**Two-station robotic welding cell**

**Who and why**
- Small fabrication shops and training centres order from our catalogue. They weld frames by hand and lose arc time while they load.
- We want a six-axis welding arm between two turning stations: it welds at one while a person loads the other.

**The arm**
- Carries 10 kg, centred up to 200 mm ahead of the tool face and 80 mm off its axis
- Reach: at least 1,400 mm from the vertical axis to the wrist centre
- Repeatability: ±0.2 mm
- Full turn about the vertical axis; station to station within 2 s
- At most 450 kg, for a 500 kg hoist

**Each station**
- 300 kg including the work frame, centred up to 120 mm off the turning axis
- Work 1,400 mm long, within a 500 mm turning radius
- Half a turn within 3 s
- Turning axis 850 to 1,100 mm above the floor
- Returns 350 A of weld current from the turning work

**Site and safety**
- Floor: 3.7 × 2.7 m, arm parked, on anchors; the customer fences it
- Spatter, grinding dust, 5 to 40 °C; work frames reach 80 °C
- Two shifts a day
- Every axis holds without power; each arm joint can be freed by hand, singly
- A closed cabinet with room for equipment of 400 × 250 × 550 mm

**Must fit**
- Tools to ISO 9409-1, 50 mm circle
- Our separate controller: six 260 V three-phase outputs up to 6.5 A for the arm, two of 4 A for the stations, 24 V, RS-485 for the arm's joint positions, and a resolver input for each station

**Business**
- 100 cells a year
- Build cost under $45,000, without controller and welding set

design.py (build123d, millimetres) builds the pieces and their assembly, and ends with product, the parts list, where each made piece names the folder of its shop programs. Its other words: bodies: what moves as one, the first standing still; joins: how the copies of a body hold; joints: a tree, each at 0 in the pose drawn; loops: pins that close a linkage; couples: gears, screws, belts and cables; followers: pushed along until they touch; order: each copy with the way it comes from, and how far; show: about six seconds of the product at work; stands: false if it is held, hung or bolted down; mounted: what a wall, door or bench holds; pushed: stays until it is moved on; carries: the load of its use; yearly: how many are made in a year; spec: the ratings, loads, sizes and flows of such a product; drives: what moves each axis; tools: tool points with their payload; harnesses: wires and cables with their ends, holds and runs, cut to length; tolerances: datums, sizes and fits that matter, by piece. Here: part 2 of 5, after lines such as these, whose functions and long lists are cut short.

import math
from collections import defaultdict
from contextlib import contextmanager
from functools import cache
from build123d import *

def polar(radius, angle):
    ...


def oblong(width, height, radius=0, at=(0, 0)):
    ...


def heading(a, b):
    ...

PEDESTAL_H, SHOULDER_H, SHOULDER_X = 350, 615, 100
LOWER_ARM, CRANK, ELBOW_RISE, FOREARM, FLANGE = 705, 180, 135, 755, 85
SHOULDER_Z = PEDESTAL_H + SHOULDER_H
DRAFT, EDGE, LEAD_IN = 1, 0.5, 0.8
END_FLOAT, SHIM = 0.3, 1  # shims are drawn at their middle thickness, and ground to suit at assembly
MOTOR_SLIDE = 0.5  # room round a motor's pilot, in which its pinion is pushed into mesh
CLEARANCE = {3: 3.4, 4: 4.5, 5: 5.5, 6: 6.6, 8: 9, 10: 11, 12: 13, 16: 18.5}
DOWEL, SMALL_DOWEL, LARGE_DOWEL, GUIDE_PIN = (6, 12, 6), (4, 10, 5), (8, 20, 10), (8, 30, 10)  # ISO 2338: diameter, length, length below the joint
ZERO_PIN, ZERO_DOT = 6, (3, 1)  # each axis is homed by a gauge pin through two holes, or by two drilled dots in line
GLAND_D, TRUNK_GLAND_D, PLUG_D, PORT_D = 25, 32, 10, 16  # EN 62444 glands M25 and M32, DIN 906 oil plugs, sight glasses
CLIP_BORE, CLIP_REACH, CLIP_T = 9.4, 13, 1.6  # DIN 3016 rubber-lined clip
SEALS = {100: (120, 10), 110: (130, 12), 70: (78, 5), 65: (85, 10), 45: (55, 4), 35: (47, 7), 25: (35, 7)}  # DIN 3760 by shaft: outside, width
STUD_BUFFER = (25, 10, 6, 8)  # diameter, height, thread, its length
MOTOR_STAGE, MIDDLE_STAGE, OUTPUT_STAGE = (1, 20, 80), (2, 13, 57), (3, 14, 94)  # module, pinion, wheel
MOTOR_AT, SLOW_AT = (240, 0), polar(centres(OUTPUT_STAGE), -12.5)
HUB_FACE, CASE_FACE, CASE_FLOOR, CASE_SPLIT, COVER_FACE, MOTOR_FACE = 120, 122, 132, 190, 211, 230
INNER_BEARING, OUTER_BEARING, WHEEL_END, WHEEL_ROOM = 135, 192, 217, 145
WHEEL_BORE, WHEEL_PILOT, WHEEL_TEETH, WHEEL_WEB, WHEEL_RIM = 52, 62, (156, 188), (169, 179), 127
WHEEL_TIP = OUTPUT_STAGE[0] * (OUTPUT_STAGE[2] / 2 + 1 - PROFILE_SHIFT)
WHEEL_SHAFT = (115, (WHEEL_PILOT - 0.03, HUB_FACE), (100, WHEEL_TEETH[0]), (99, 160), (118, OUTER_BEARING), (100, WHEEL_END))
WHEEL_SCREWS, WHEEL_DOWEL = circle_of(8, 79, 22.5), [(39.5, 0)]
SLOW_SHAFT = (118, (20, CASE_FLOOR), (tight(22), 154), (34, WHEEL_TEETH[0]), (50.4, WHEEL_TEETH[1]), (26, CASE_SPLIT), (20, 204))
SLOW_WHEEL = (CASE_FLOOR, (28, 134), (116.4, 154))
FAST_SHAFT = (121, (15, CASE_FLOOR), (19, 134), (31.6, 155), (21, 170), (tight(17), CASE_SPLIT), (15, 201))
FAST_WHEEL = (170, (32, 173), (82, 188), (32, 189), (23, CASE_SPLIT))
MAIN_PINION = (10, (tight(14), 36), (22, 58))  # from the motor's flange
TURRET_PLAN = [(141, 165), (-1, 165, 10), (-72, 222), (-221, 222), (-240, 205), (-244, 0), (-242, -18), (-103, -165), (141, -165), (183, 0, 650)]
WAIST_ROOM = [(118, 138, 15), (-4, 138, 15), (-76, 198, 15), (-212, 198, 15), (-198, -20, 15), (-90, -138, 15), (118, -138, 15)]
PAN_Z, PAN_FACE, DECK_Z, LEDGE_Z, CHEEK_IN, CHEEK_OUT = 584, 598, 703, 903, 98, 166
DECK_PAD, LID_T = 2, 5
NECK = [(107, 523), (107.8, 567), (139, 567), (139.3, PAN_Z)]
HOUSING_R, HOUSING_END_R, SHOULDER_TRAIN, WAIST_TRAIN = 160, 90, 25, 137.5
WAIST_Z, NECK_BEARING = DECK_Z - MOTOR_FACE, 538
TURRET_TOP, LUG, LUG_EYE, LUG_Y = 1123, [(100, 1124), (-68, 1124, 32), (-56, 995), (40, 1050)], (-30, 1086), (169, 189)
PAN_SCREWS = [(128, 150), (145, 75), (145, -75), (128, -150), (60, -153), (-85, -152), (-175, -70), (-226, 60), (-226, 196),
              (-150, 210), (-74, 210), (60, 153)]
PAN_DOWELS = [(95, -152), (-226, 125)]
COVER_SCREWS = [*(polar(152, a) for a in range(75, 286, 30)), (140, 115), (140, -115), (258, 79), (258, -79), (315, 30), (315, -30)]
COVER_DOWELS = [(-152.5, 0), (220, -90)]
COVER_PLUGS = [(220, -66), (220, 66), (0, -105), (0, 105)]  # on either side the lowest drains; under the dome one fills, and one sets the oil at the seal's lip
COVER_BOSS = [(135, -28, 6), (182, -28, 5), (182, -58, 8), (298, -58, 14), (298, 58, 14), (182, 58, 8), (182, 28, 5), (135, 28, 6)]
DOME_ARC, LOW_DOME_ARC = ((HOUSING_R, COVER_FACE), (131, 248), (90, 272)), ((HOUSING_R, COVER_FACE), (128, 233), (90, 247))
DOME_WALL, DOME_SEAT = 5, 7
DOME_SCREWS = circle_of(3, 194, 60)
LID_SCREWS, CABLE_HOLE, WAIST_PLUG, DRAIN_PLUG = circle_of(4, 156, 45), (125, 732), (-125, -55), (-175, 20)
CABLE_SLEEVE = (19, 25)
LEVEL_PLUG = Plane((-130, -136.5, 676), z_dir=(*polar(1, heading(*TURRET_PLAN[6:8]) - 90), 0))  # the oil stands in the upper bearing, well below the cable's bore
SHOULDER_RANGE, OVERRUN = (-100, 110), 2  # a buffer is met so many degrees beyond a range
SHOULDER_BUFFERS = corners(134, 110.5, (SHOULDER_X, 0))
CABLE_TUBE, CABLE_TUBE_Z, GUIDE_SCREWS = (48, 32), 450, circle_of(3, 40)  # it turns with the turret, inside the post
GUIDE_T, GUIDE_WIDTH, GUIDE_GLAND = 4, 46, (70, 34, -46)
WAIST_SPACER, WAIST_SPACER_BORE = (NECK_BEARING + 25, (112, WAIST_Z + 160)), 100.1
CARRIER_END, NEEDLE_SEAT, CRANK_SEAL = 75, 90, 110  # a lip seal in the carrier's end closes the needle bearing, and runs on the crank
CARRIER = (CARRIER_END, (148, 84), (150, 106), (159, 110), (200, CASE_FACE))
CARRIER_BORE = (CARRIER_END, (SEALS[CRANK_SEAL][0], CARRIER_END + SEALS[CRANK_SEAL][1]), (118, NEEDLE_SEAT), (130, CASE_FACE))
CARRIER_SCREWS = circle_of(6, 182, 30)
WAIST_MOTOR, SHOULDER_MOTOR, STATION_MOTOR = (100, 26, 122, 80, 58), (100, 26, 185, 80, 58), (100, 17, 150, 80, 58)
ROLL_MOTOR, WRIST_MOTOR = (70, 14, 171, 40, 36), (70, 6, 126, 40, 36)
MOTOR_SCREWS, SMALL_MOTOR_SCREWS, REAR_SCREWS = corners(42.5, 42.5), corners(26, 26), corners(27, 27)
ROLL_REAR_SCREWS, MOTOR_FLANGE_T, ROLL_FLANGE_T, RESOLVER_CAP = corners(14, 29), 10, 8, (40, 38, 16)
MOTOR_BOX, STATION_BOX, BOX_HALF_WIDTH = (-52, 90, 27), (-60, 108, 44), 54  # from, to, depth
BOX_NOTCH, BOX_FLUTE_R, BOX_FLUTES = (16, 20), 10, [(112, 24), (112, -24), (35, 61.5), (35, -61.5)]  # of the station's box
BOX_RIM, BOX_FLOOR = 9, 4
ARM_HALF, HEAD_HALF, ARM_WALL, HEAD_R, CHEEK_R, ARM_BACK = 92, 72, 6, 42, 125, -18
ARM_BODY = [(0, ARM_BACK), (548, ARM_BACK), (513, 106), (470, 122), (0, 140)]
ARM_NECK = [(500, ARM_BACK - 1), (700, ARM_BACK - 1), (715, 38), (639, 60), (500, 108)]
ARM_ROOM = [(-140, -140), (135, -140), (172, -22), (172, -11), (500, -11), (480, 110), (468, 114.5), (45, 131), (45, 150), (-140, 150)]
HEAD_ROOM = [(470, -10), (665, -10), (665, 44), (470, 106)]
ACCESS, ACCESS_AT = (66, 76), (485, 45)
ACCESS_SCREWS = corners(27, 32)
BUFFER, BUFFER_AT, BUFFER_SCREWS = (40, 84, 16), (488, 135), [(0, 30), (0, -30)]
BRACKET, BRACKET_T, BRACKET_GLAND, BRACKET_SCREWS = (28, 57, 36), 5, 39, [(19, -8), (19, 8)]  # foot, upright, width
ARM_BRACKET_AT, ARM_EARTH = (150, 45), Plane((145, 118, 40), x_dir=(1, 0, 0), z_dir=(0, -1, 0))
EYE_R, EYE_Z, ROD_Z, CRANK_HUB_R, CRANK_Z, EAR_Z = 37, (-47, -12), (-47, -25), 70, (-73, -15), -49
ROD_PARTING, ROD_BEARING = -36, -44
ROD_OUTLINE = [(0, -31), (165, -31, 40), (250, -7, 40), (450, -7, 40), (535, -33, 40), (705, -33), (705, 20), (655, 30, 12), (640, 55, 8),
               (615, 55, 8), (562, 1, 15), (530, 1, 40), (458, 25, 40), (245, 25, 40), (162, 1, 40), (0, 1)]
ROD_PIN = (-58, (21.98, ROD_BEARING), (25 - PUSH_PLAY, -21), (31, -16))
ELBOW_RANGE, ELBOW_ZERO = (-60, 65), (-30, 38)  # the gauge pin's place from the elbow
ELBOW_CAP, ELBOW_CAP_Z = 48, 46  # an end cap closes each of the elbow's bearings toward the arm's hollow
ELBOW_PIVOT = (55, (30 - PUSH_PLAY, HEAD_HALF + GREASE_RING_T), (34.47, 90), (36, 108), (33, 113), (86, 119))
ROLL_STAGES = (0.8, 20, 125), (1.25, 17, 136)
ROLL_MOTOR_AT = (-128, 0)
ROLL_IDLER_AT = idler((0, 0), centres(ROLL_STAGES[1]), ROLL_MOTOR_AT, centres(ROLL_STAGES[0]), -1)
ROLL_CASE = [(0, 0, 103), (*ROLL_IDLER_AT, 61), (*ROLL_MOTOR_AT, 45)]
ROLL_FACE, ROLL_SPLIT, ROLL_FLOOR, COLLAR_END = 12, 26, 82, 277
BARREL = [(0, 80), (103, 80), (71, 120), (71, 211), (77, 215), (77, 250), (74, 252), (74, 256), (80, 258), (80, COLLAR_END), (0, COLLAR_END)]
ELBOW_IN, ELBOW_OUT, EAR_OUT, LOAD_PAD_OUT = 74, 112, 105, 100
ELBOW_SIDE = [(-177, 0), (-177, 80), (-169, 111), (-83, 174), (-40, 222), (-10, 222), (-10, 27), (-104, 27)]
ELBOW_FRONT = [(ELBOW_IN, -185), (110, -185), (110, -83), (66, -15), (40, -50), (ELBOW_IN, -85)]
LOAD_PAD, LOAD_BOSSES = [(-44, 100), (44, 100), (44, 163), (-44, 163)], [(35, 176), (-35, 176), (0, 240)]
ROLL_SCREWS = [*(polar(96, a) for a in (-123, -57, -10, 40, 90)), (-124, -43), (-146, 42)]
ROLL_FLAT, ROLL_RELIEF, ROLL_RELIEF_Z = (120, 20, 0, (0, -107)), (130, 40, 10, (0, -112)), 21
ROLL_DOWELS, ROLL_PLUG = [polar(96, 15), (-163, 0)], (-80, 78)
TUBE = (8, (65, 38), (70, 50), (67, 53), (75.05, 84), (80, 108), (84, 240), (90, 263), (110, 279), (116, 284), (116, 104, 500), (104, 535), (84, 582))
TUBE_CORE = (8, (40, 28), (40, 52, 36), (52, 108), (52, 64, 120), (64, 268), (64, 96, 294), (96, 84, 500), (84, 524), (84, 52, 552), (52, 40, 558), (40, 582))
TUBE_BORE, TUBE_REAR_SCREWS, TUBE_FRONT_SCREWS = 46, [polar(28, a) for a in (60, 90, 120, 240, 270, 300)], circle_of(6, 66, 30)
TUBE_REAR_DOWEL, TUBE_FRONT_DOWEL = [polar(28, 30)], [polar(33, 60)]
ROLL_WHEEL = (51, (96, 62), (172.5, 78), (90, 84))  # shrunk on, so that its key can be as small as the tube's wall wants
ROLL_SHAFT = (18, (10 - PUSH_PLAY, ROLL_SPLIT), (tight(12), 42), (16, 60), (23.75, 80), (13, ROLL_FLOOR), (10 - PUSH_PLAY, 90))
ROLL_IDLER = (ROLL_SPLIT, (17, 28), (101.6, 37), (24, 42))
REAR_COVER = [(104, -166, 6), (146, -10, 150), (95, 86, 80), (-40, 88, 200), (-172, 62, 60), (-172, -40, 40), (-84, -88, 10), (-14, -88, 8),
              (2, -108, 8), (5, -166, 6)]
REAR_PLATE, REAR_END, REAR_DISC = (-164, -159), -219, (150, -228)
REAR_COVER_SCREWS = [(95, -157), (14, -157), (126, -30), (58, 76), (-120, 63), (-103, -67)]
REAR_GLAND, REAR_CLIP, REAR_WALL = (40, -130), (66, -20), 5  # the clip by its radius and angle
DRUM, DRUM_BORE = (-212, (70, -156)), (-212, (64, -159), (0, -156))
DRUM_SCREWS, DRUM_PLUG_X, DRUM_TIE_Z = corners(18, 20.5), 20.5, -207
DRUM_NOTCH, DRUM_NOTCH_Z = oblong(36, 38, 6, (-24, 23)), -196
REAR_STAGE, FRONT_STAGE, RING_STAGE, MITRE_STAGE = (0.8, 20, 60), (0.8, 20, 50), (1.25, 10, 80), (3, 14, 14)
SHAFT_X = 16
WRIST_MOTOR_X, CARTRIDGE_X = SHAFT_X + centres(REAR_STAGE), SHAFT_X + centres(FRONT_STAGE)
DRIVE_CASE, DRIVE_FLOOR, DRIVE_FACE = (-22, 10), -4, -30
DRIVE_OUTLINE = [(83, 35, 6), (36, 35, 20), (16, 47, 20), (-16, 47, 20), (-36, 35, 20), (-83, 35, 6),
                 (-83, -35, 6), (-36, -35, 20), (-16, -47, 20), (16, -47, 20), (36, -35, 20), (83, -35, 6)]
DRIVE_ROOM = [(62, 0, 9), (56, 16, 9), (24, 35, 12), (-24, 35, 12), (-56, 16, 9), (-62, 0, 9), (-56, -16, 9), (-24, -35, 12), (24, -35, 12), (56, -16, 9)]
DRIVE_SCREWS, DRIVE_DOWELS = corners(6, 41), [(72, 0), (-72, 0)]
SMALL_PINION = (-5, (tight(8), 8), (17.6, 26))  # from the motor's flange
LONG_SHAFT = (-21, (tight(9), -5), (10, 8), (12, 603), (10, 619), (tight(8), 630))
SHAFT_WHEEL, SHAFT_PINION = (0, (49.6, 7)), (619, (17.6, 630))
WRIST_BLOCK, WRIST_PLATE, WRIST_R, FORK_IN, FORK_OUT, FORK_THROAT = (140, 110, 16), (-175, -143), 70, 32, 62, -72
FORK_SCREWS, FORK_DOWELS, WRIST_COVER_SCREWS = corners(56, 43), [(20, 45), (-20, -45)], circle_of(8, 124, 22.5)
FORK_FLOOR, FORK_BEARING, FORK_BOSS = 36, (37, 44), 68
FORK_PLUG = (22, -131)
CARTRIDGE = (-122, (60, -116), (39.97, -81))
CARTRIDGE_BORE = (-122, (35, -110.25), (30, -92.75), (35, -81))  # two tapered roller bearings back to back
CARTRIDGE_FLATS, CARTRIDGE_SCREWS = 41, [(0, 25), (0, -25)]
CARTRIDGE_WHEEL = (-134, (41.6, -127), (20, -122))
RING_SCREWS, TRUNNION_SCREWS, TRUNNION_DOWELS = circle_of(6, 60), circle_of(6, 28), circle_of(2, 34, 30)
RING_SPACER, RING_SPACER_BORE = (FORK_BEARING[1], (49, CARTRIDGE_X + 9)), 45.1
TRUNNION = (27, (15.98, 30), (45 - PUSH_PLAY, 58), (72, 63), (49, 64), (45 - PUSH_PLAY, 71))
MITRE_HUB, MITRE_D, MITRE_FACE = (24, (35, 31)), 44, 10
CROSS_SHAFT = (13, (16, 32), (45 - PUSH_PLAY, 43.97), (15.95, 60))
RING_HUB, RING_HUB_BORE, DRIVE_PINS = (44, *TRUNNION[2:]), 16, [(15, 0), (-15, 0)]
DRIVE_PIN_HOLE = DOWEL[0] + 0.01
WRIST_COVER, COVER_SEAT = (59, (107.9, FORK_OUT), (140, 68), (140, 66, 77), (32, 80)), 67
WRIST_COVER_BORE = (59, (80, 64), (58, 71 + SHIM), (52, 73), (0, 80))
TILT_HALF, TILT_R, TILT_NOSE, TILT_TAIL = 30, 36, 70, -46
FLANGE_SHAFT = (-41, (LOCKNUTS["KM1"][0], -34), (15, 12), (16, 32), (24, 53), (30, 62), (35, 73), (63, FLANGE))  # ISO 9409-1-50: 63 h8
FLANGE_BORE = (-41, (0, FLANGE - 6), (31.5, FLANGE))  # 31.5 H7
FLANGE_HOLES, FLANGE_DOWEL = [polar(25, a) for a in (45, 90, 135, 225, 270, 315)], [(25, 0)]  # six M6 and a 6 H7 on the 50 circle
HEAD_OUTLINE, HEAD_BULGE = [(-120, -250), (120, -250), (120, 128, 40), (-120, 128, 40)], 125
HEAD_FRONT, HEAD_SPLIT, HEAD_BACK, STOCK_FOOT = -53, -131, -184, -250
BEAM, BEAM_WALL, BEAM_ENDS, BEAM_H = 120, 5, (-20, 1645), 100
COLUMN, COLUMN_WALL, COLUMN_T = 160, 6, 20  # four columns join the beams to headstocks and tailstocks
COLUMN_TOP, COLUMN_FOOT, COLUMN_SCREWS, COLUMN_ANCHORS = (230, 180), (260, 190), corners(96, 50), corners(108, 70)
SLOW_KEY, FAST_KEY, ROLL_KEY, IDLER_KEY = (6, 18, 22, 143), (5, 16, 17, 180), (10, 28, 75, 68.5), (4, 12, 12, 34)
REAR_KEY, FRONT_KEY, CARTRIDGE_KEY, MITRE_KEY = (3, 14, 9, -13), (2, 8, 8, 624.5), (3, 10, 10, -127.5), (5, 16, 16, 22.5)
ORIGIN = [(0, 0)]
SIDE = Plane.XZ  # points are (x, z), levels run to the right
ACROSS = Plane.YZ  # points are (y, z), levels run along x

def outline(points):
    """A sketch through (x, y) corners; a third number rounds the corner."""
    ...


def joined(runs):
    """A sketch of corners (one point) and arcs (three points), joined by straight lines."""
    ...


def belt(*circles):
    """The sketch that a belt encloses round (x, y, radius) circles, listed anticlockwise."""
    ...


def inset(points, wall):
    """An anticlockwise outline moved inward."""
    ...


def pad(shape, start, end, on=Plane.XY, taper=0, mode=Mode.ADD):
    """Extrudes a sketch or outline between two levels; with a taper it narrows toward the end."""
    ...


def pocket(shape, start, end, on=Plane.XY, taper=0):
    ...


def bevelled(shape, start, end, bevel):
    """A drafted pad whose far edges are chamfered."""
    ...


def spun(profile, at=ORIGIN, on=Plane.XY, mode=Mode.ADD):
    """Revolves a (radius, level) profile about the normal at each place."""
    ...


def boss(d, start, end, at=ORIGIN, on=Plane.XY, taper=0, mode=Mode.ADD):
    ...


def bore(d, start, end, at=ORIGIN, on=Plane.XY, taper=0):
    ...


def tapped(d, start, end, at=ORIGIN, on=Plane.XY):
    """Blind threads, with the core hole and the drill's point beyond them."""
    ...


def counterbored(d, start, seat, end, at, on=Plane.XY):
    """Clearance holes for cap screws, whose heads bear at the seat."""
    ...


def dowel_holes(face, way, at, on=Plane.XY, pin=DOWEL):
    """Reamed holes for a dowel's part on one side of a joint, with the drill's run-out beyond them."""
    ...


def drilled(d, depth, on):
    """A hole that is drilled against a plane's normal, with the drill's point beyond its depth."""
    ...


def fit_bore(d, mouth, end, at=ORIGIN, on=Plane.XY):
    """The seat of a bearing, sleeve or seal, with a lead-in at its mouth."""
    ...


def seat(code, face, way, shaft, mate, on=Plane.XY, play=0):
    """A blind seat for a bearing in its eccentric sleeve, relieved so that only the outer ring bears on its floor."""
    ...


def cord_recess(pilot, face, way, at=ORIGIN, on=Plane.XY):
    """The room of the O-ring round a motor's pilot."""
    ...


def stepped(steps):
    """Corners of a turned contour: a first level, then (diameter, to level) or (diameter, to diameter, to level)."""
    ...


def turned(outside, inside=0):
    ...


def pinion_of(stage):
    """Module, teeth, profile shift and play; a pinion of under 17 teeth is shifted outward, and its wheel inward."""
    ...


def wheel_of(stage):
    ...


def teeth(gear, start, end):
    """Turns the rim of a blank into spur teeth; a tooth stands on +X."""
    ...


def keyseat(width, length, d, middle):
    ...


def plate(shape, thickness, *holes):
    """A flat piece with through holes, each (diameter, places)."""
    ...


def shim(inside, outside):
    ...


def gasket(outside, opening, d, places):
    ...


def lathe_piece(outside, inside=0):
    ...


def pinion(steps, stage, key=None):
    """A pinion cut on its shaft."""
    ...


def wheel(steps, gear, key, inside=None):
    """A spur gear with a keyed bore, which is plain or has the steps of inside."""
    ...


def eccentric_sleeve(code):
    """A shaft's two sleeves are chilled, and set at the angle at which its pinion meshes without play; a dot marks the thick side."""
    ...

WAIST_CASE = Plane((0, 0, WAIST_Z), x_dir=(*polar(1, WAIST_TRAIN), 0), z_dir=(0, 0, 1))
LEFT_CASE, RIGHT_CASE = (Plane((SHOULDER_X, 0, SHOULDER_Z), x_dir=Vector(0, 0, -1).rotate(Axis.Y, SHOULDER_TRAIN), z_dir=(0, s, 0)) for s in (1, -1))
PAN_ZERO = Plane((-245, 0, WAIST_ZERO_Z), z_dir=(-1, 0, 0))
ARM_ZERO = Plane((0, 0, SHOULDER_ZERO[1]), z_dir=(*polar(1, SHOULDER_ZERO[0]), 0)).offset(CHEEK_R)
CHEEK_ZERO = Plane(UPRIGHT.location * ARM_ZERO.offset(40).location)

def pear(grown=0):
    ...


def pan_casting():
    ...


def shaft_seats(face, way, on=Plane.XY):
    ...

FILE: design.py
def make_pan():
    with BuildPart() as piece:
        add(pan_casting())
        fit_bore(120, NECK[0][1], PAN_Z)
        bore(128, NECK_BEARING - 2, PAN_Z)
        fit_bore(140, WAIST_SPACER[0], NECK_BEARING)
        bore(146, WAIST_SPACER[0], PAN_Z)
        shaft_seats(CASE_FLOOR, -1, WAIST_CASE)
        counterbored(8, PAN_Z, PAN_Z + 8, PAN_FACE, PAN_SCREWS)
        dowel_holes(PAN_FACE, -1, PAN_DOWELS, pin=GUIDE_PIN)
        bore(PLUG_D, PAN_Z, PAN_FACE, [DRAIN_PLUG])
        drilled(ZERO_PIN, 10, PAN_ZERO)
    return piece.part


def shoulder_housing():
    """The left gear housing on its cheek, still solid."""
    motor = LEFT_CASE.from_local_coords(MOTOR_AT)
    with BuildPart() as relief:
        spun([(0, 90), (200, 90), (200, 157), (163, 157), (128, CASE_FACE), (0, CASE_FACE)], on=LEFT_CASE)
        split(bisect_by=Plane.XY.offset(LEDGE_Z))
        boss(2 * CHEEK_R + 12, 90, CASE_FACE, on=LEFT_CASE)
    with BuildPart() as piece:
        pad(pear(1.6), CHEEK_IN, CASE_SPLIT, LEFT_CASE, DRAFT)
        pad(belt((SHOULDER_X, SHOULDER_Z, HOUSING_R - 1), (motor.X, motor.Z, 80), (131, 650, 10)), -CHEEK_IN, -CHEEK_OUT, SIDE, DRAFT)
        pad(LUG, -LUG_Y[0], -LUG_Y[1], SIDE, 2)
        bore(36, -LUG_Y[1], -LUG_Y[0], [LUG_EYE], SIDE, 3)
        add(relief.part, mode=Mode.SUBTRACT)
        split(bisect_by=Plane.XY.offset(TURRET_TOP), keep=Keep.BOTTOM)  # a flat that the casting stands on in the mill
    return piece.part


@cache
def turret_casting():
    with BuildPart() as gear_room:
        spun([(0, CASE_FLOOR), (123, CASE_FLOOR), (123, 143), (134, 143), (134, 153), (WHEEL_ROOM, 153), (WHEEL_ROOM, CASE_SPLIT), (0, CASE_SPLIT)])
        pad([(100, -54), (120, -97, 20), (190, -97, 40), (277, -28, 30), (277, 30, 30), (205, 84, 40), (119, 94, 20), (100, 54)], CASE_FLOOR, CASE_SPLIT)
        bore(162, CASE_FLOOR, 160)
        boss(114, CHEEK_IN, 161)
    with BuildPart() as waist_room:
        pad(WAIST_ROOM, PAN_FACE, WAIST_Z + CASE_SPLIT)
        boss(2 * WHEEL_ROOM + 2, PAN_FACE, WAIST_Z + CASE_SPLIT)
        pad([(116, 130, 15), (-72, 130, 15), (-140, 10, 15), (-140, -70, 15), (-86, -130, 15), (116, -130, 15)], PAN_FACE, DECK_Z - 10)
        bore(170, WAIST_Z + OUTER_BEARING, DECK_Z)
        bore(70, CASE_SPLIT, MOTOR_FACE, [SLOW_AT], WAIST_CASE)
        boss(122, PAN_FACE, DECK_Z)
    with BuildPart() as piece:
        pad(TURRET_PLAN, PAN_FACE, DECK_Z - DECK_PAD)
        boss(174, DECK_Z - DECK_PAD, DECK_Z)
        pad(oblong(106, 106, 8, polar(MOTOR_AT[0], WAIST_TRAIN)), DECK_Z - DECK_PAD, DECK_Z)
        pocket([(-250, 636), (-165, DECK_Z), (-250, DECK_Z)], -113, 200, SIDE)  # clears the rod
        for side in (1, -1):
            pad([(140, 644), (192, 762), (178, 762), (140, 690)], 0, side * (CHEEK_IN + 2), SIDE, DRAFT)
            pad([(-256, PAN_FACE + 1), (-215, PAN_FACE + 1), (-215, 625), (-256, 625)], 0, side * 32, SIDE, DRAFT)
        pad(oblong(52, 22, 0, (8, PAN_FACE + 12)), -160, -194, SIDE, 1.5)  # the seat of a levelling gauge
        housing = shoulder_housing()
        add([housing, housing.mirror(Plane.XZ)])
        pocket(pear(3), CASE_SPLIT, MOTOR_FACE, LEFT_CASE)
        add([LEFT_CASE * gear_room.part, RIGHT_CASE * gear_room.part, waist_room.part], mode=Mode.SUBTRACT)
    return piece.part


def motor_seat(on=Plane.XY, turn=0):
    """The pilot, shaft hole and four threads of a main motor."""
    seat_plane = Plane(on.location * Pos(*MOTOR_AT) * Rot(0, 0, turn))
    bore(32, CASE_SPLIT, MOTOR_FACE, on=seat_plane)
    bore(SHOULDER_MOTOR[3] + MOTOR_SLIDE, MOTOR_FACE - 4, MOTOR_FACE, on=seat_plane)
    cord_recess(SHOULDER_MOTOR[3], MOTOR_FACE, -1, on=seat_plane)
    tapped(8, MOTOR_FACE, MOTOR_FACE - 18, MOTOR_SCREWS, seat_plane)


def make_turret():
    with BuildPart() as piece:
        add(turret_casting())
        for case in (LEFT_CASE, RIGHT_CASE):
            fit_bore(120, INNER_BEARING - 2, CASE_FACE, on=case)
            bore(128, INNER_BEARING - 2, 160, on=case)
            fit_bore(140, 160, INNER_BEARING, on=case)
            shaft_seats(CASE_FLOOR, -1, case)
            tapped(6, CASE_SPLIT, CASE_SPLIT - 13, COVER_SCREWS, case)
            dowel_holes(CASE_SPLIT, -1, COVER_DOWELS, case, GUIDE_PIN)
        bore(16, CASE_FLOOR, CASE_FLOOR - 1, CARRIER_SCREWS, RIGHT_CASE)
        bore(CLEARANCE[8], CASE_FLOOR, CASE_FACE, CARRIER_SCREWS, RIGHT_CASE)
        fit_bore(140, WAIST_Z + OUTER_BEARING, WAIST_Z + WHEEL_END)
        bore(128, WAIST_Z + OUTER_BEARING, DECK_Z)
        shaft_seats(CASE_SPLIT, 1, WAIST_CASE)
        motor_seat(WAIST_CASE, -WAIST_TRAIN)
        tapped(8, PAN_FACE, PAN_FACE + 17, PAN_SCREWS)
        dowel_holes(PAN_FACE, 1, PAN_DOWELS, pin=GUIDE_PIN)
        tapped(6, DECK_Z, DECK_Z - 13, LID_SCREWS)
        bore(PLUG_D, DECK_Z - 10, DECK_Z, [WAIST_PLUG])
        bore(PLUG_D, 1, -10, on=LEVEL_PLUG)
        drilled(PLUG_D - 1, 42, LEVEL_PLUG)
        tapped(STUD_BUFFER[2], LEDGE_Z, LEDGE_Z - 10, SHOULDER_BUFFERS)
        drilled(ZERO_PIN, 36, CHEEK_ZERO)
        for side in (1, -1):
            bore(CABLE_SLEEVE[1], side * CHEEK_IN, side * CHEEK_OUT, [CABLE_HOLE], SIDE)
    return piece.part


def make_waist_lid():
    return plate(Face(Wire.make_circle(86)), LID_T, (TRUNK_GLAND_D, ORIGIN), (CLEARANCE[6], LID_SCREWS))


def make_cable_tube():  # leads the harness down the waist's axis without twisting it
    with BuildPart() as piece:
        boss(CABLE_TUBE[0], CABLE_TUBE_Z, DECK_Z)
        bore(CABLE_TUBE[1], CABLE_TUBE_Z, DECK_Z)
        tapped(4, CABLE_TUBE_Z, CABLE_TUBE_Z + 10, GUIDE_SCREWS)
    return piece.part


def guide_flat(tongue):
    """The guide's top, with its tongue laid flat up to a length."""
    r, near, far = CABLE_TUBE[0] / 2, GUIDE_GLAND[0] - GUIDE_WIDTH / 2, GUIDE_GLAND[0] + GUIDE_WIDTH / 2
    return plate([(-r, -r, 20), (far, -r, 20), (far, tongue), (near, tongue), (near, r), (-r, r, 20)], GUIDE_T, (CABLE_TUBE[1] - 4, ORIGIN), (CLEARANCE[4], GUIDE_SCREWS))


def make_cable_guide():  # hangs under the tube, and carries the inner end of the harness's coil round
    (x, y, z), t, half = GUIDE_GLAND, GUIDE_T, GUIDE_WIDTH / 2
    with BuildPart() as piece:
        add(guide_flat(y - 2 * t))
        pad([(0, 0), (y - t, 0, t), (y - t, z - half), (y, z - half), (y, t, 2 * t), (0, t)], x - half, x + half, ACROSS)
        bore(TRUNK_GLAND_D, -y, t - y, [(x, z)], SIDE)
    return piece.part


@cache
def gear_cover_casting():
    with BuildPart() as piece:
        pad(pear(), CASE_SPLIT, COVER_FACE, taper=DRAFT)
        pad(COVER_BOSS, COVER_FACE, MOTOR_FACE, taper=2)
        spun([(0, COVER_FACE), (86, COVER_FACE), (72, 226), (58, 240), (0, 240)])
        spun([(0, CASE_SPLIT), (66, CASE_SPLIT), (60, 214), (54, 214), (52, 233), (0, 233)], mode=Mode.SUBTRACT)
    return piece.part


def make_gear_cover():
    with BuildPart() as piece:
        add(gear_cover_casting())
        fit_bore(140, CASE_SPLIT, WHEEL_END + SHIM)
        bore(128, CASE_SPLIT, WHEEL_END + SHIM + 2)
        shaft_seats(CASE_SPLIT, 1)
        motor_seat()
        counterbored(6, COVER_FACE, COVER_FACE - 7, CASE_SPLIT, COVER_SCREWS)
        bore(GUIDE_PIN[0], CASE_SPLIT, COVER_FACE, COVER_DOWELS)
        tapped(6, COVER_FACE, COVER_FACE - 13, DOME_SCREWS)
        bore(PLUG_D, CASE_SPLIT, COVER_FACE, COVER_PLUGS)
    return piece.part


def make_bearing_shim():  # sets the preload of an output wheel's bearings
    return shim(129, 139.2)


@cache
def dome_casting(arc):
    rim, middle, crown = arc
    skin = joined([[(0, rim[1])], arc, [(0, crown[1])]])
    foot = DOME_WALL / math.sin(math.radians(heading(rim, middle)))
    room = [(rim[0] - foot, rim[1]), (middle[0] - 3.7, middle[1] - 3.7), (crown[0] - 1, crown[1] - DOME_WALL)]
    with BuildPart() as piece:
        spun(skin)
        spun(joined([[(0, rim[1])], room, [(0, room[2][1])]]), mode=Mode.SUBTRACT)
        boss(16, crown[1] - DOME_SEAT + 4, rim[1], DOME_SCREWS, taper=2)
        pocket(oblong(54, 66, 8, (156, 0)), crown[1], rim[1], taper=2)  # clears the motor's boss
    return piece.part


def dome(arc):
    with BuildPart() as piece:
        add(dome_casting(arc))
        counterbored(6, arc[2][1], arc[2][1] - DOME_SEAT, COVER_FACE, DOME_SCREWS)
    return piece.part


def make_dome():
    return dome(DOME_ARC)


def make_low_dome():
    return dome(LOW_DOME_ARC)


def wheel_web(stock=0):
    """The section of the output wheel's web and rim, which stay as forged inside the rim."""
    (low, high), tip = WHEEL_TEETH, WHEEL_TIP
    lean = stock / 5
    return [(50, WHEEL_WEB[0]), (WHEEL_RIM - 2, WHEEL_WEB[0], 5), (WHEEL_RIM + lean, low - stock), (tip + stock, low - stock),
            (tip + stock, high + stock), (WHEEL_RIM + lean, high + stock), (WHEEL_RIM - 2, WHEEL_WEB[1], 5), (50, WHEEL_WEB[1])]


def wheel_hub():
    return [(50, 161), (58.9, 161), (63, WHEEL_WEB[0]), (63, WHEEL_WEB[1]), (58.9, 191), (50, 191)]


def make_output_wheel():
    with BuildPart() as piece:
        turned(WHEEL_SHAFT, WHEEL_BORE)
        spun(wheel_web())
        spun(wheel_hub())
        bore(CLEARANCE[12], HUB_FACE, WHEEL_END, WHEEL_SCREWS)
        dowel_holes(HUB_FACE, 1, WHEEL_DOWEL)
        teeth(wheel_of(OUTPUT_STAGE), *WHEEL_TEETH)
    return piece.part


def make_slow_pinion():
    return pinion(SLOW_SHAFT, OUTPUT_STAGE, SLOW_KEY)


def make_slow_wheel():
    return wheel(SLOW_WHEEL, wheel_of(MIDDLE_STAGE), SLOW_KEY)


def make_fast_pinion():
    return pinion(FAST_SHAFT, MIDDLE_STAGE, FAST_KEY)


def make_fast_wheel():
    return wheel(FAST_WHEEL, wheel_of(MOTOR_STAGE), FAST_KEY)


def make_main_pinion():
    return pinion(MAIN_PINION, MOTOR_STAGE)


def make_slow_sleeve():
    return eccentric_sleeve("NJ204")


def make_fast_sleeve():
    return eccentric_sleeve("NJ202")


def make_carrier():
    """Carries the lower arm's third bearing outside and the crank's inside; it is clamped once the shoulder's own bearings have drawn it into line."""
    with BuildPart() as piece:
        turned(CARRIER, CARRIER_BORE)
        bore(8, 110, CASE_FACE, CARRIER_SCREWS)
    return piece.part


def box_plan(size):
    return [(size[0], -BOX_HALF_WIDTH, 24), (size[1], -BOX_HALF_WIDTH, 50), (size[1], BOX_HALF_WIDTH, 50), (size[0], BOX_HALF_WIDTH, 24)]


def box_outline(size):
    """The station's box follows the notched corners of its motor, and is fluted."""
    if size == MOTOR_BOX:
        return outline(box_plan(size))
    x, y = size[0] + BOX_NOTCH[0], BOX_HALF_WIDTH - BOX_NOTCH[1]
    notch = [(x, BOX_HALF_WIDTH), (x, y, 9), (size[0], y)]
    plan = outline([*box_plan(size)[1:3], *notch, *((a, -b, *r) for a, b, *r in notch[::-1])])
    return (plan - [Pos(*at) * Face(Wire.make_circle(BOX_FLUTE_R)) for at in BOX_FLUTES]).face()


def box_room(size):
    room = inset(box_plan(size), BOX_RIM)
    (x, y, _), corner = room[-1], 26
    return room if size == MOTOR_BOX else [*room[1:3], (x + corner, y, 9), (x, y - corner, 9), (x, corner - y, 9), (x + corner, -y, 9)]


def box_screws(size):
    edge = BOX_RIM / 2
    ends = [(size[0] + edge, 0), (size[1] - edge, 0)] * (size == STATION_BOX)
    return [(x, side * (BOX_HALF_WIDTH - edge)) for x in (size[0] + 26, size[1] - 50) for side in (1, -1)] + ends


def box_gland(size):
    return size[1] - 23, 0


def terminal_box(size):
    """The connection box on a motor's rear end."""
    with BuildPart() as piece:
        pad(box_outline(size), 0, size[2])
        pocket(box_room(size), BOX_FLOOR, size[2])
        bore(58, 0, BOX_FLOOR)
        bore(GLAND_D, 0, BOX_FLOOR, [box_gland(size)])
        bore(CLEARANCE[5], 0, BOX_FLOOR, REAR_SCREWS)
        tapped(4, size[2], size[2] - 9, box_screws(size))
    return piece.part


def lid_gasket(size):
    return gasket(box_outline(size), box_room(size), 4, box_screws(size))


def make_motor_box_gasket():
    return lid_gasket(MOTOR_BOX)


def make_motor_box():
    return terminal_box(MOTOR_BOX)


def make_motor_box_lid():
    return plate(box_outline(MOTOR_BOX), 3, (CLEARANCE[4], box_screws(MOTOR_BOX)))


# ======== Lower arm, crank and rod
ARM_REAR = Plane((ACCESS_AT[0], ARM_BACK - 2, ACCESS_AT[1]), x_dir=(1, 0, 0), z_dir=(0, -1, 0))
ARM_FRONT = Plane((*BUFFER_AT, 0), x_dir=(1, 0, 0), z_dir=(0, 1, 0))


def stop_lug():
    """Its two flanks lie flat on the turret's buffers, just beyond the ends of the shoulder's range."""
    drop = SHOULDER_Z - LEDGE_Z - STUD_BUFFER[1]
    back, front = (math.radians(limit + math.copysign(OVERRUN, limit)) for limit in SHOULDER_RANGE)
    return [(x, (x * math.cos(lean) + drop) / math.sin(lean)) for x, lean in ((118, back), (160, back), (160, front), (118, front))]


@cache
def lower_arm_casting():
    with BuildPart() as piece:
        for side in (1, -1):
            pad(ARM_BODY, 0, side * ARM_HALF, taper=DRAFT)
        chamfer(piece.edges().filter_by(lambda e: e.length > 300 and abs(e.center().Z) > ARM_HALF - 1), 4)
        for side in (1, -1):
            pad(ARM_NECK, 0, side * (HEAD_HALF - 2), taper=DRAFT)
            boss(2 * HEAD_R, 0, side * HEAD_HALF, [(LOWER_ARM, 0)], taper=DRAFT)
            boss(2 * CHEEK_R + 2, 0, side * (HUB_FACE - 2), taper=DRAFT)
            bore(2 * CHEEK_R - 16, side * HUB_FACE, side * (ARM_HALF + 1), taper=2)
            pad(stop_lug(), side * (ARM_HALF - ARM_WALL), side * (HUB_FACE - 2), taper=DRAFT)
            pad([(460, 118), (514, 100), (512, BUFFER_AT[1]), (464, BUFFER_AT[1])], 0, side * 86)
        pad(oblong(30, 36, 2, (486, 96)), 80, 100, taper=3)  # the seat of a levelling gauge
        boss(108, ARM_HALF, HUB_FACE, taper=2)
        for angle in range(30, 360, 60):
            pad([(48, -4), (120, -4), (120, 4), (48, 4)], ARM_HALF, HUB_FACE - 4, Plane.XY.rotated((0, 0, angle)), 2)
        pocket(ARM_ROOM, ARM_WALL - ARM_HALF, ARM_HALF - ARM_WALL)
        pocket(HEAD_ROOM, ARM_WALL + 2 - HEAD_HALF, HEAD_HALF - ARM_WALL - 2)
        pocket([(650, -10), (LOWER_ARM, -10), (LOWER_ARM, 30), (650, 44)], -46, 46)
        bore(2 * HEAD_R - 16, -46, 46, [(LOWER_ARM, 0)])
        pocket([(645, -50), (750, -50), (750, 5), (645, 5)], 20, 46)  # the harness leaves by this slot
        boss(16, -12, 0, on=ARM_EARTH)
        boss(208, -80, -106, taper=2)
        bore(174, -110, -70)
        bore(WHEEL_BORE, 80, HUB_FACE)
        pad(oblong(*ACCESS, 4), -8, 0, ARM_REAR)
        pocket(oblong(ACCESS[0] - 14, ACCESS[1] - 24, 8), -12, 0, ARM_REAR)
    return piece.part


def make_lower_arm():
    elbow = [(LOWER_ARM, 0)]
    with BuildPart() as piece:
        add(lower_arm_casting())
        bore(WHEEL_PILOT, HUB_FACE - 6, HUB_FACE)
        bore(12, 80, HUB_FACE, WHEEL_SCREWS)
        dowel_holes(HUB_FACE, -1, WHEEL_DOWEL)
        fit_bore(190, -106, -85)
        bore(180, -106, -80)
        drilled(ZERO_PIN, 12, ARM_ZERO)
        dowel_holes(HEAD_HALF - 2, -1, around(elbow[0], [ELBOW_ZERO]))
        for side in (1, -1):
            fit_bore(55, side * HEAD_HALF, side * 55, elbow)
            bore(ELBOW_CAP, side * HEAD_HALF, side * ELBOW_CAP_Z, elbow)
        bore(CLEARANCE[5], 80, ARM_HALF + 1, around(ARM_BRACKET_AT, BRACKET_SCREWS))
        tapped(5, 0, -9, on=ARM_EARTH)
        tapped(4, 0, -12, ACCESS_SCREWS, ARM_REAR)
        tapped(6, 0, -12, BUFFER_SCREWS, ARM_FRONT)
    return piece.part

def make_access_plate():
    return plate(oblong(*ACCESS, 4), 3, (CLEARANCE[4], ACCESS_SCREWS), (CLEARANCE[5], [(x - 8, y) for x, y in BRACKET_SCREWS]))


def make_cable_bracket():
    (foot, upright, width), t = BRACKET, BRACKET_T
    with BuildPart() as piece:
        pad([(0, 0, 2 * t), (foot, 0), (foot, t), (t, t, t), (t, upright), (0, upright)], -width / 2, width / 2, SIDE)
        bore(5, 0, t, BRACKET_SCREWS)
        bore(GLAND_D, 0, t, [(0, BRACKET_GLAND)], ACROSS)
    return piece.part


# The seat of the buffer that the rod meets beyond the elbow's range
CRANK_STOP = Plane(Pos(CRANK, 0) * Rot(0, 0, 90 - ELBOW_RANGE[0] + OVERRUN) * Pos(85, ROD_OUTLINE[-1][1] + STUD_BUFFER[1], -35) * SIDE.location)


@cache
def crank_casting():
    low, high = CRANK_Z
    near, far = (tuple(CRANK_STOP.from_local_coords((x, 0)))[:2] for x in (-20, 30))
    with BuildPart() as piece:
        pad(belt((0, 0, CRANK_HUB_R), (CRANK, 0, EYE_R)), EAR_Z, low, taper=DRAFT)
        boss(2 * CRANK_HUB_R, EAR_Z, high, taper=DRAFT)
        pad([(30, -44), (near[0], -44, 8), (*near, 8), far, (30, far[1])], EAR_Z, high, taper=DRAFT)
        boss(CRANK_SEAL + 4, low, -HUB_FACE, taper=DRAFT)
        boss(34, EAR_Z, ROD_BEARING, [(CRANK, 0)], taper=5)
        bore(54, -HUB_FACE, high - 10, taper=2)
    return piece.part


def make_crank():
    r = CRANK_SEAL / 2
    with BuildPart() as piece:
        add(crank_casting())
        spun([(50, -HUB_FACE), (60, -HUB_FACE), (60, 1 - CARRIER_END), (r, 1 - CARRIER_END), (r, LEAD_IN - NEEDLE_SEAT), (r - LEAD_IN, -NEEDLE_SEAT), (50, -NEEDLE_SEAT)],
             mode=Mode.SUBTRACT)  # the needle bearing's seat, and the land of its seal
        tapped(STUD_BUFFER[2], 0, -10, on=CRANK_STOP)
        bore(WHEEL_PILOT, -HUB_FACE, 6 - HUB_FACE)
        tapped(12, -HUB_FACE, 26 - HUB_FACE, WHEEL_SCREWS)
        dowel_holes(-HUB_FACE, 1, WHEEL_DOWEL)
        bore(22, ROD_BEARING, ROD_PIN[0] - 1, [(CRANK, 0)])
        bore(12, ROD_BEARING, CRANK_Z[0], [(CRANK, 0)])
    return piece.part


ROD_EYES = [(0, 0), (LOWER_ARM, 0)]


@cache
def rod_casting():
    with BuildPart() as piece:
        for shank, eye in zip(ROD_Z, EYE_Z):
            pad(ROD_OUTLINE, ROD_PARTING, shank, taper=2)
            boss(2 * EYE_R, ROD_PARTING, eye, ROD_EYES, taper=2)
    return piece.part


def make_rod():
    with BuildPart() as piece:
        add(rod_casting())
        fit_bore(52, EYE_Z[1], ROD_BEARING, ROD_EYES)
        bore(46, *EYE_Z, ROD_EYES)
    return piece.part


ROD_PIN_BORE = (ROD_PIN[0], (13, -28), (19, ROD_PIN[-1][-1]))


def make_rod_pin():
    return lathe_piece(ROD_PIN, ROD_PIN_BORE)


def make_elbow_pivot():
    """Screws into the elbow's cheek, M36 x 1.5, by two pin holes in its cap."""
    with BuildPart() as piece:
        turned(ELBOW_PIVOT)
        bore(5, 115, 119, [(-30, 0), (30, 0)])
    return piece.part


def make_pivot_shim():  # lies under a pivot's cap, and sets the preload of the elbow's bearings
    return shim(36.6, 84)


# ======== Upper arm
ELBOW_AT, EAR_AT = [(-ELBOW_RISE, 0)], [(-ELBOW_RISE, -CRANK)]
COLLAR_DOT, TUBE_DOT = (Plane((0, r, COLLAR_END + z), z_dir=(0, 1, 0)) for r, z in ((80, -4), (58, 5)))


@cache
def elbow_housing_casting():
    with BuildPart() as cheek:
        pad(ELBOW_SIDE, 30, ELBOW_OUT, ACROSS, DRAFT)
        pad(ELBOW_FRONT, -10, 230, mode=Mode.INTERSECT)
        boss(87, ELBOW_IN, ELBOW_OUT, ELBOW_AT, ACROSS, DRAFT)
        mirror(about=Plane.YZ)
    with BuildPart() as ear:
        pad(belt((*ELBOW_AT[0], 43), (*EAR_AT[0], 32)), -ELBOW_IN, 1 - ELBOW_OUT, ACROSS, DRAFT)
        pocket([(-ELBOW_OUT, 52 - CRANK), (-ELBOW_OUT, -40 - CRANK), (-EAR_OUT, -40 - CRANK), (-EAR_OUT, 28 - CRANK)], 80, 190, SIDE)
        spun([(0, -ELBOW_IN), (30, -ELBOW_IN), (22, EAR_Z), (17, EAR_Z), (16.5, ROD_BEARING), (0, ROD_BEARING)], EAR_AT, ACROSS)
        pad([(-ELBOW_IN, -CRANK), (-52, -CRANK), (-52, 30 - CRANK), (-ELBOW_IN, -72)], ELBOW_RISE - 15, ELBOW_RISE + 15, SIDE)  # a rib
    with BuildPart() as piece:
        pad(belt(*ROLL_CASE), ROLL_SPLIT, 58)
        boss(2 * ROLL_CASE[0][2], 58, 80)
        spun([(0, 58), (61, 58), (61, 86), (44, 100), (0, 102)], [ROLL_IDLER_AT])
        spun(BARREL)
        pocket(oblong(*ROLL_FLAT), ROLL_SPLIT, 100)  # clears the lower arm until the buffer is squeezed
        add(cheek.part)
        add(ear.part)
        pad(LOAD_PAD, 40, LOAD_PAD_OUT, ACROSS, 2)
        boss(24, 50, 90, LOAD_BOSSES, ACROSS, 2)
        bore(2 * HEAD_R + 4, -50, 50, ELBOW_AT, ACROSS)
        bore(178, ROLL_SPLIT, ROLL_FLOOR)  # the gears' room
        bore(108, ROLL_SPLIT, ROLL_FLOOR, [ROLL_IDLER_AT])
        bore(30, ROLL_SPLIT, 48, [ROLL_MOTOR_AT])
        spun([(0, 80), (47, 80), (47, 112), (62, 125), (62, 222), (54, 232), (54, COLLAR_END), (0, COLLAR_END)], mode=Mode.SUBTRACT)
    return piece.part


def make_elbow_housing():
    with BuildPart() as piece:
        add(elbow_housing_casting())
        fit_bore(110, ROLL_FLOOR, 105)
        bore(101, ROLL_FLOOR, 120)
        fit_bore(130, COLLAR_END, 265)
        fit_bore(125, 265, 240)
        bore(115, COLLAR_END, 225)
        seat("6000", ROLL_FLOOR, 1, ROLL_IDLER_AT, (0, 0))
        tapped(5, ROLL_SPLIT, ROLL_SPLIT + 14, ROLL_SCREWS)
        dowel_holes(ROLL_SPLIT, 1, ROLL_DOWELS)
        for side in (1, -1):
            bore(36, side * ELBOW_OUT, side * 87, ELBOW_AT, ACROSS)
            bore(34.5, side * ELBOW_OUT, side * ELBOW_IN, ELBOW_AT, ACROSS)
        bore(22, ROD_BEARING, ROD_PIN[0] - 1, EAR_AT, ACROSS)
        tapped(12, ROD_BEARING, -87, EAR_AT, ACROSS)
        bore(ZERO_PIN, ELBOW_IN, ELBOW_OUT, around(ELBOW_AT[0], [ELBOW_ZERO]), ACROSS)
        drilled(*ZERO_DOT, COLLAR_DOT)
        tapped(8, 90, 78, LOAD_BOSSES, ACROSS)
    return piece.part


def around(at, places):
    return [(at[0] + x, at[1] + y) for x, y in places]


def roll_cover_outline():
    return (belt(*ROLL_CASE) - outline(oblong(*ROLL_FLAT))).face()


def make_roll_cover():
    with BuildPart() as piece:
        pad(roll_cover_outline(), ROLL_FACE, ROLL_SPLIT)
        pocket(oblong(*ROLL_RELIEF), ROLL_FACE, ROLL_RELIEF_Z)  # clears the lower arm's head
        fit_bore(SEALS[65][0], ROLL_SPLIT, ROLL_FACE + 2)
        bore(70, ROLL_FACE, ROLL_SPLIT)
        seat("6000", ROLL_SPLIT, -1, ROLL_IDLER_AT, (0, 0), play=END_FLOAT)
        bore(ROLL_MOTOR[3] + MOTOR_SLIDE, ROLL_FACE, ROLL_SPLIT, [ROLL_MOTOR_AT])
        cord_recess(ROLL_MOTOR[3], ROLL_FACE, 1, [ROLL_MOTOR_AT])
        tapped(5, ROLL_FACE, ROLL_FACE + 9.5, around(ROLL_MOTOR_AT, SMALL_MOTOR_SCREWS))
        counterbored(5, ROLL_FACE, ROLL_FACE + 6, ROLL_SPLIT, ROLL_SCREWS)
        dowel_holes(ROLL_SPLIT, -1, ROLL_DOWELS)
        bore(PLUG_D, ROLL_FACE, ROLL_SPLIT, [ROLL_PLUG])
    return piece.part


TUBE_DOWEL_HOLES = [(pin[0], pin[2] + 1, Plane((*at[0], z), z_dir=(0, 0, side)))
                    for pin, at, z, side in ((SMALL_DOWEL, TUBE_REAR_DOWEL, TUBE[0], -1), (LARGE_DOWEL, TUBE_FRONT_DOWEL, TUBE[-1][-1], 1))]


def make_forearm_tube():
    rear, front = TUBE[0], TUBE[-1][-1]
    with BuildPart() as piece:
        turned(TUBE, TUBE_BORE)
        spun([(0, rear), *stepped(TUBE_CORE), (0, front)], mode=Mode.SUBTRACT)
        keyseat(*ROLL_KEY)
        tapped(5, rear, rear + 12, TUBE_REAR_SCREWS)
        tapped(8, front, front - 17, TUBE_FRONT_SCREWS)
        for hole in TUBE_DOWEL_HOLES:
            drilled(*hole)
        drilled(*ZERO_DOT, TUBE_DOT)
    return piece.part


def make_roll_wheel():
    return wheel(ROLL_WHEEL, wheel_of(ROLL_STAGES[1]), ROLL_KEY)


def make_roll_shim():  # lies between the wheel and the rear cone, and sets the preload of the tube's bearings
    return shim(80.2, 90)


def make_roll_sleeve():
    return eccentric_sleeve("6000")


def make_roll_pinion():
    return pinion(ROLL_SHAFT, ROLL_STAGES[1], IDLER_KEY)


def make_roll_idler():
    return wheel(ROLL_IDLER, wheel_of(ROLL_STAGES[0]), IDLER_KEY)


def make_small_pinion():
    return pinion(SMALL_PINION, REAR_STAGE)


def clip_screw():
    return [polar(REAR_CLIP[0] + CLIP_REACH, REAR_CLIP[1])]


def make_rear_plate():
    thickness = REAR_PLATE[1] - REAR_PLATE[0]
    with BuildPart() as piece:
        add(plate(REAR_COVER, thickness, (GLAND_D, [REAR_GLAND]), (SEALS[70][0], ORIGIN), (5, clip_screw()),
                  (CLEARANCE[5], around(ROLL_MOTOR_AT, ROLL_REAR_SCREWS) + REAR_COVER_SCREWS)))
        pocket(oblong(RESOLVER_CAP[0] + 4, RESOLVER_CAP[1] + 4, 4, ROLL_MOTOR_AT), 0, thickness)
    return piece.part


DRUM_WINDOWS = [oblong(13, 31, 3.5, (side * DRUM_PLUG_X, 0)) for side in (1, -1)]
DRUM_TIE_HOLE = Plane((0, DRUM[1][0] / 2, DRUM_TIE_Z + 7), z_dir=(0, 1, 0))


def make_cable_drum():
    """Turns with the wrist's motors and encloses their plugs; their harness coils round it inside the rear cover."""
    with BuildPart() as piece:
        turned(DRUM, DRUM_BORE)
        for window in DRUM_WINDOWS:
            pocket(window, DRUM_BORE[1][1], DRUM[1][1])
        pocket(DRUM_NOTCH, DRUM[0], DRUM_NOTCH_Z)
        bore(CLEARANCE[4], DRUM_BORE[1][1], DRUM[1][1], DRUM_SCREWS)
        drilled(5, 4, DRUM_TIE_HOLE)
    return piece.part


def rear_lugs():
    return [outline(oblong(14, 14, 5, at)) for at in REAR_COVER_SCREWS]


def make_rear_gasket():
    return gasket(REAR_COVER, (outline(inset(REAR_COVER, REAR_WALL)) - rear_lugs()).faces().sort_by(SortBy.AREA)[-1], 5, REAR_COVER_SCREWS)


@cache
def rear_cover_casting():
    with BuildPart() as piece:
        pad(REAR_COVER, REAR_PLATE[0], REAR_END, taper=DRAFT)
        boss(REAR_DISC[0], REAR_END, REAR_DISC[1], taper=5)
        pocket(inset(REAR_COVER, REAR_WALL), REAR_PLATE[0], REAR_END + REAR_WALL, taper=DRAFT)
        bore(REAR_DISC[0] - 2 * REAR_WALL, REAR_END + REAR_WALL, REAR_DISC[1] + REAR_WALL, taper=5)
        for lug in rear_lugs():
            pad(lug, REAR_PLATE[0], REAR_PLATE[0] - 19)
    return piece.part


def make_rear_cover():
    with BuildPart() as piece:
        add(rear_cover_casting())
        tapped(5, REAR_PLATE[0], REAR_PLATE[0] - 13, REAR_COVER_SCREWS)
    return piece.part


SHAFTS_AT, WRIST_MOTORS_AT, CARTRIDGES_AT = ([(x, 0), (-x, 0)] for x in (SHAFT_X, WRIST_MOTOR_X, CARTRIDGE_X))


def make_drive_case():
    """Holds the first gears of axes 5 and 6 on the tube's rear end."""
    back, front = DRIVE_CASE
    with BuildPart() as piece:
        pad(DRIVE_OUTLINE, back, front)
        pocket(DRIVE_ROOM, back, DRIVE_FLOOR)
        bore(65.03, TUBE[0], front)
        fit_bore(19, TUBE[0], TUBE[0] - 5, SHAFTS_AT)
        bore(16, DRIVE_FLOOR, front, SHAFTS_AT)
        bore(22, DRIVE_FLOOR, DRIVE_FLOOR + 2, WRIST_MOTORS_AT)  # room before the motors' pinions
        dowel_holes(TUBE[0], -1, TUBE_REAR_DOWEL, pin=SMALL_DOWEL)
        counterbored(5, DRIVE_FLOOR, DRIVE_FLOOR + 6, front, TUBE_REAR_SCREWS)
        tapped(4, back, back + 10, DRIVE_SCREWS)
        dowel_holes(back, 1, DRIVE_DOWELS)
    return piece.part


def make_motor_plate():
    front = DRIVE_CASE[0]
    with BuildPart() as piece:
        pad(DRIVE_OUTLINE, DRIVE_FACE, front)
        bore(WRIST_MOTOR[3], DRIVE_FACE, front, WRIST_MOTORS_AT)
        for at in WRIST_MOTORS_AT:
            counterbored(5, front, front - 5.5, DRIVE_FACE, around(at, SMALL_MOTOR_SCREWS))
        bore(CLEARANCE[4], DRIVE_FACE, front, DRIVE_SCREWS)
        bore(DOWEL[0], DRIVE_FACE, front, DRIVE_DOWELS)
    return piece.part


def make_long_shaft():
    with BuildPart() as piece:
        turned(LONG_SHAFT)
        keyseat(*REAR_KEY)
        keyseat(*FRONT_KEY)
    return piece.part


def make_shaft_wheel():
    return wheel(SHAFT_WHEEL, wheel_of(REAR_STAGE), REAR_KEY)


def make_shaft_pinion():
    return wheel(SHAFT_PINION, pinion_of(FRONT_STAGE), FRONT_KEY)


# ======== Wrist
FORK_DOTS = [Plane((side * FORK_FLOOR, 0, WRIST_R)) for side in (1, -1)]  # in line with the flange's two, they set axes 5 and 6
FLANGE_DOTS = [Plane((side * FLANGE_SHAFT[-1][0] / 2, 0, FLANGE - 8), z_dir=(side, 0, 0)) for side in (1, -1)]


def make_wrist_plate():
    back, front = WRIST_PLATE
    with BuildPart() as piece:
        pad(oblong(*WRIST_BLOCK), back, front)
        bore(84.03, back, back + 2)
        fit_bore(19, back + 2, front - 4 + 2 * END_FLOAT, SHAFTS_AT)
        dowel_holes(back + 2, 1, TUBE_FRONT_DOWEL, pin=LARGE_DOWEL)
        bore(16, back, front, SHAFTS_AT)
        counterbored(8, front, front - 9, back, TUBE_FRONT_SCREWS)
        counterbored(8, back, back + 11, front, FORK_SCREWS)
        dowel_holes(front, -1, FORK_DOWELS)
    return piece.part


@cache
def fork_casting():
    back, half = WRIST_PLATE[1], WRIST_BLOCK[1] / 2
    with BuildPart() as piece:
        for side in (1, -1):
            pad([(-half + 1, back + 20), (half - 1, back + 20), (half - 1, 0), (-half + 1, 0)], 0, side * (FORK_OUT - 3), ACROSS, DRAFT)
            boss(2 * WRIST_R + 2, 0, side * FORK_OUT, on=ACROSS, taper=DRAFT)
        pad(oblong(*WRIST_BLOCK), back, back + 30)
        spun([(0, back + 20), (25, back + 20), (25, -78), (19, FORK_THROAT), (0, FORK_THROAT)], CARTRIDGES_AT)
        pocket([(-FORK_IN, FORK_THROAT, 6), (FORK_IN, FORK_THROAT, 6), (FORK_IN, 80), (-FORK_IN, 80)], -80, 80, SIDE)
        spun([(0, -128), (20, -128), (28, -118), (28, -60), (0, -60)], [(0, 68), (0, -68)], mode=Mode.SUBTRACT)  # troughs that clear the tool
        for side in (1, -1):
            bore(104, side * FORK_OUT, side * FORK_FLOOR, on=ACROSS, taper=DRAFT)
            boss(FORK_BOSS, side * FORK_FLOOR, side * FORK_BEARING[1], on=ACROSS, taper=3)
            bore(50, side * FORK_BEARING[1], side * FORK_IN, on=ACROSS, taper=3)
        pocket(oblong(132, 66, 14), back, CARTRIDGE[1][1])  # the gears' room
    return piece.part


def make_fork():
    back, floor = WRIST_PLATE[1], CARTRIDGE[1][1]
    with BuildPart() as piece:
        add(fork_casting())
        for side in (1, -1):
            bore(108, side * FORK_OUT, side * 46, on=ACROSS)
            fit_bore(58, side * FORK_BEARING[1], side * FORK_BEARING[0], on=ACROSS)
            fit_bore(SEALS[45][0], side * FORK_BEARING[0], side * FORK_IN, on=ACROSS)
            bore(PLUG_D, side * WRIST_BLOCK[0] / 2, side * 60, [FORK_PLUG], ACROSS)
            tapped(5, side * FORK_OUT, side * (FORK_OUT - 9), WRIST_COVER_SCREWS, ACROSS)
        for dot in FORK_DOTS:
            drilled(*ZERO_DOT, dot)
        bore(40, floor, CARTRIDGE[-1][-1] + 1, CARTRIDGES_AT)
        bore(22, floor, -77, CARTRIDGES_AT)
        bore(17, floor, -45, CARTRIDGES_AT)
        for at in CARTRIDGES_AT:
            tapped(4, floor, floor + 12, around(at, CARTRIDGE_SCREWS))
        tapped(8, back, back + 17, FORK_SCREWS)
        dowel_holes(back, 1, FORK_DOWELS)
    return piece.part


def make_cartridge():  # sits in a bore, and shim rings under the pinion's shoulder set the mesh
    with BuildPart() as piece:
        turned(CARTRIDGE, CARTRIDGE_BORE)
        pad(oblong(CARTRIDGE_FLATS, CARTRIDGE[1][0] + 2), CARTRIDGE[0], CARTRIDGE[-1][-1], mode=Mode.INTERSECT)
        bore(CLEARANCE[4], CARTRIDGE[0], CARTRIDGE[1][1], CARTRIDGE_SCREWS)
    return piece.part


def make_cartridge_wheel():
    return wheel(CARTRIDGE_WHEEL, wheel_of(FRONT_STAGE), CARTRIDGE_KEY)


def cover_notches():
    return [belt((x, y, 7), (1.2 * x, 1.2 * y, 7)) for x, y in WRIST_COVER_SCREWS]


def make_wrist_cover():
    with BuildPart() as piece:
        turned(WRIST_COVER, WRIST_COVER_BORE)
        for notch in cover_notches():
            pocket(notch, COVER_SEAT, WRIST_COVER[-1][-1])
        bore(CLEARANCE[5], FORK_OUT, COVER_SEAT, WRIST_COVER_SCREWS)
    return piece.part


def make_wrist_shim():  # takes up the end play of one ring gear's two bearings
    return shim(52, 57.4)


def make_ring_spacer():  # ground to the length that sets one ring gear into its pinion
    return lathe_piece(RING_SPACER, RING_SPACER_BORE)


def make_trunnion():
    with BuildPart() as piece:
        turned(TRUNNION)
        bore(4, 58, 63, RING_SCREWS)
        counterbored(5, 71, 62, TILT_HALF, TRUNNION_SCREWS)
        dowel_holes(TILT_HALF, 1, TRUNNION_DOWELS)
    return piece.part


def make_cross_shaft():
    with BuildPart() as piece:
        turned(CROSS_SHAFT)
        dowel_holes(CROSS_SHAFT[-2][1], -1, DRIVE_PINS)
        keyseat(*MITRE_KEY)
    return piece.part


def make_ring_hub():
    """Carries the ring gear of axis 6, and turns the cross shaft by two pins."""
    with BuildPart() as piece:
        turned(RING_HUB, RING_HUB_BORE)
        bore(4, 58, 63, RING_SCREWS)
        bore(DRIVE_PIN_HOLE, RING_HUB[0], RING_HUB[-1][-1], DRIVE_PINS)
    return piece.part


@cache
def tilt_body_casting():
    with BuildPart() as piece:
        boss(2 * TILT_R, -TILT_HALF, TILT_HALF, on=ACROSS)
        spun([(0, TILT_TAIL), (22, TILT_TAIL), (28, 0), (28, TILT_NOSE), (0, TILT_NOSE)])
    return piece.part


def make_tilt_body():
    with BuildPart() as piece:
        add(tilt_body_casting())
        fit_bore(47, TILT_NOSE, FLANGE_SHAFT[4][1])
        fit_bore(47, -TILT_HALF, 0.5 - MITRE_HUB[0], on=ACROSS)
        for d, floor in ((MITRE_D + 1, 15), (38, 11.5)):  # the mitre gears' room
            bore(d, TILT_NOSE, floor)
            bore(d, -TILT_HALF, -floor, on=ACROSS)
        bore(27, TILT_TAIL, TILT_NOSE)
        fit_bore(32, TILT_TAIL, -26)
        bore(16, TILT_HALF, TRUNNION[0] - 1, on=ACROSS)
        tapped(5, TILT_HALF, 20.8, TRUNNION_SCREWS, ACROSS)
        dowel_holes(TILT_HALF, -1, TRUNNION_DOWELS, ACROSS)
    return piece.part


def make_tool_flange():
    with BuildPart() as piece:
        turned(FLANGE_SHAFT, FLANGE_BORE)
        bore(6, 73, FLANGE, FLANGE_HOLES)
        dowel_holes(FLANGE, -1, FLANGE_DOWEL)
        for dot in FLANGE_DOTS:
            drilled(*ZERO_DOT, dot)
        keyseat(*MITRE_KEY)
    return piece.part


# ======== Stations
UNDERSIDE = Plane((0, STOCK_FOOT, 0), x_dir=(1, 0, 0), z_dir=(0, -1, 0))  # points are (x, z)
HEAD_COLUMN_Z = BEAM_ENDS[0] - COLUMN_T - COLUMN / 2
HEAD_FEET = around((0, HEAD_COLUMN_Z), COLUMN_SCREWS)


def head_body(end, bevel=0):
    """One half of the headstock, drafted away from the joint; the foot is flat."""
    for shape in (outline([(x, y - 6 * (y == STOCK_FOOT), *r) for x, y, *r in HEAD_OUTLINE]), Face(Wire.make_circle(HEAD_BULGE))):
        bevelled(shape, HEAD_SPLIT, end, bevel)
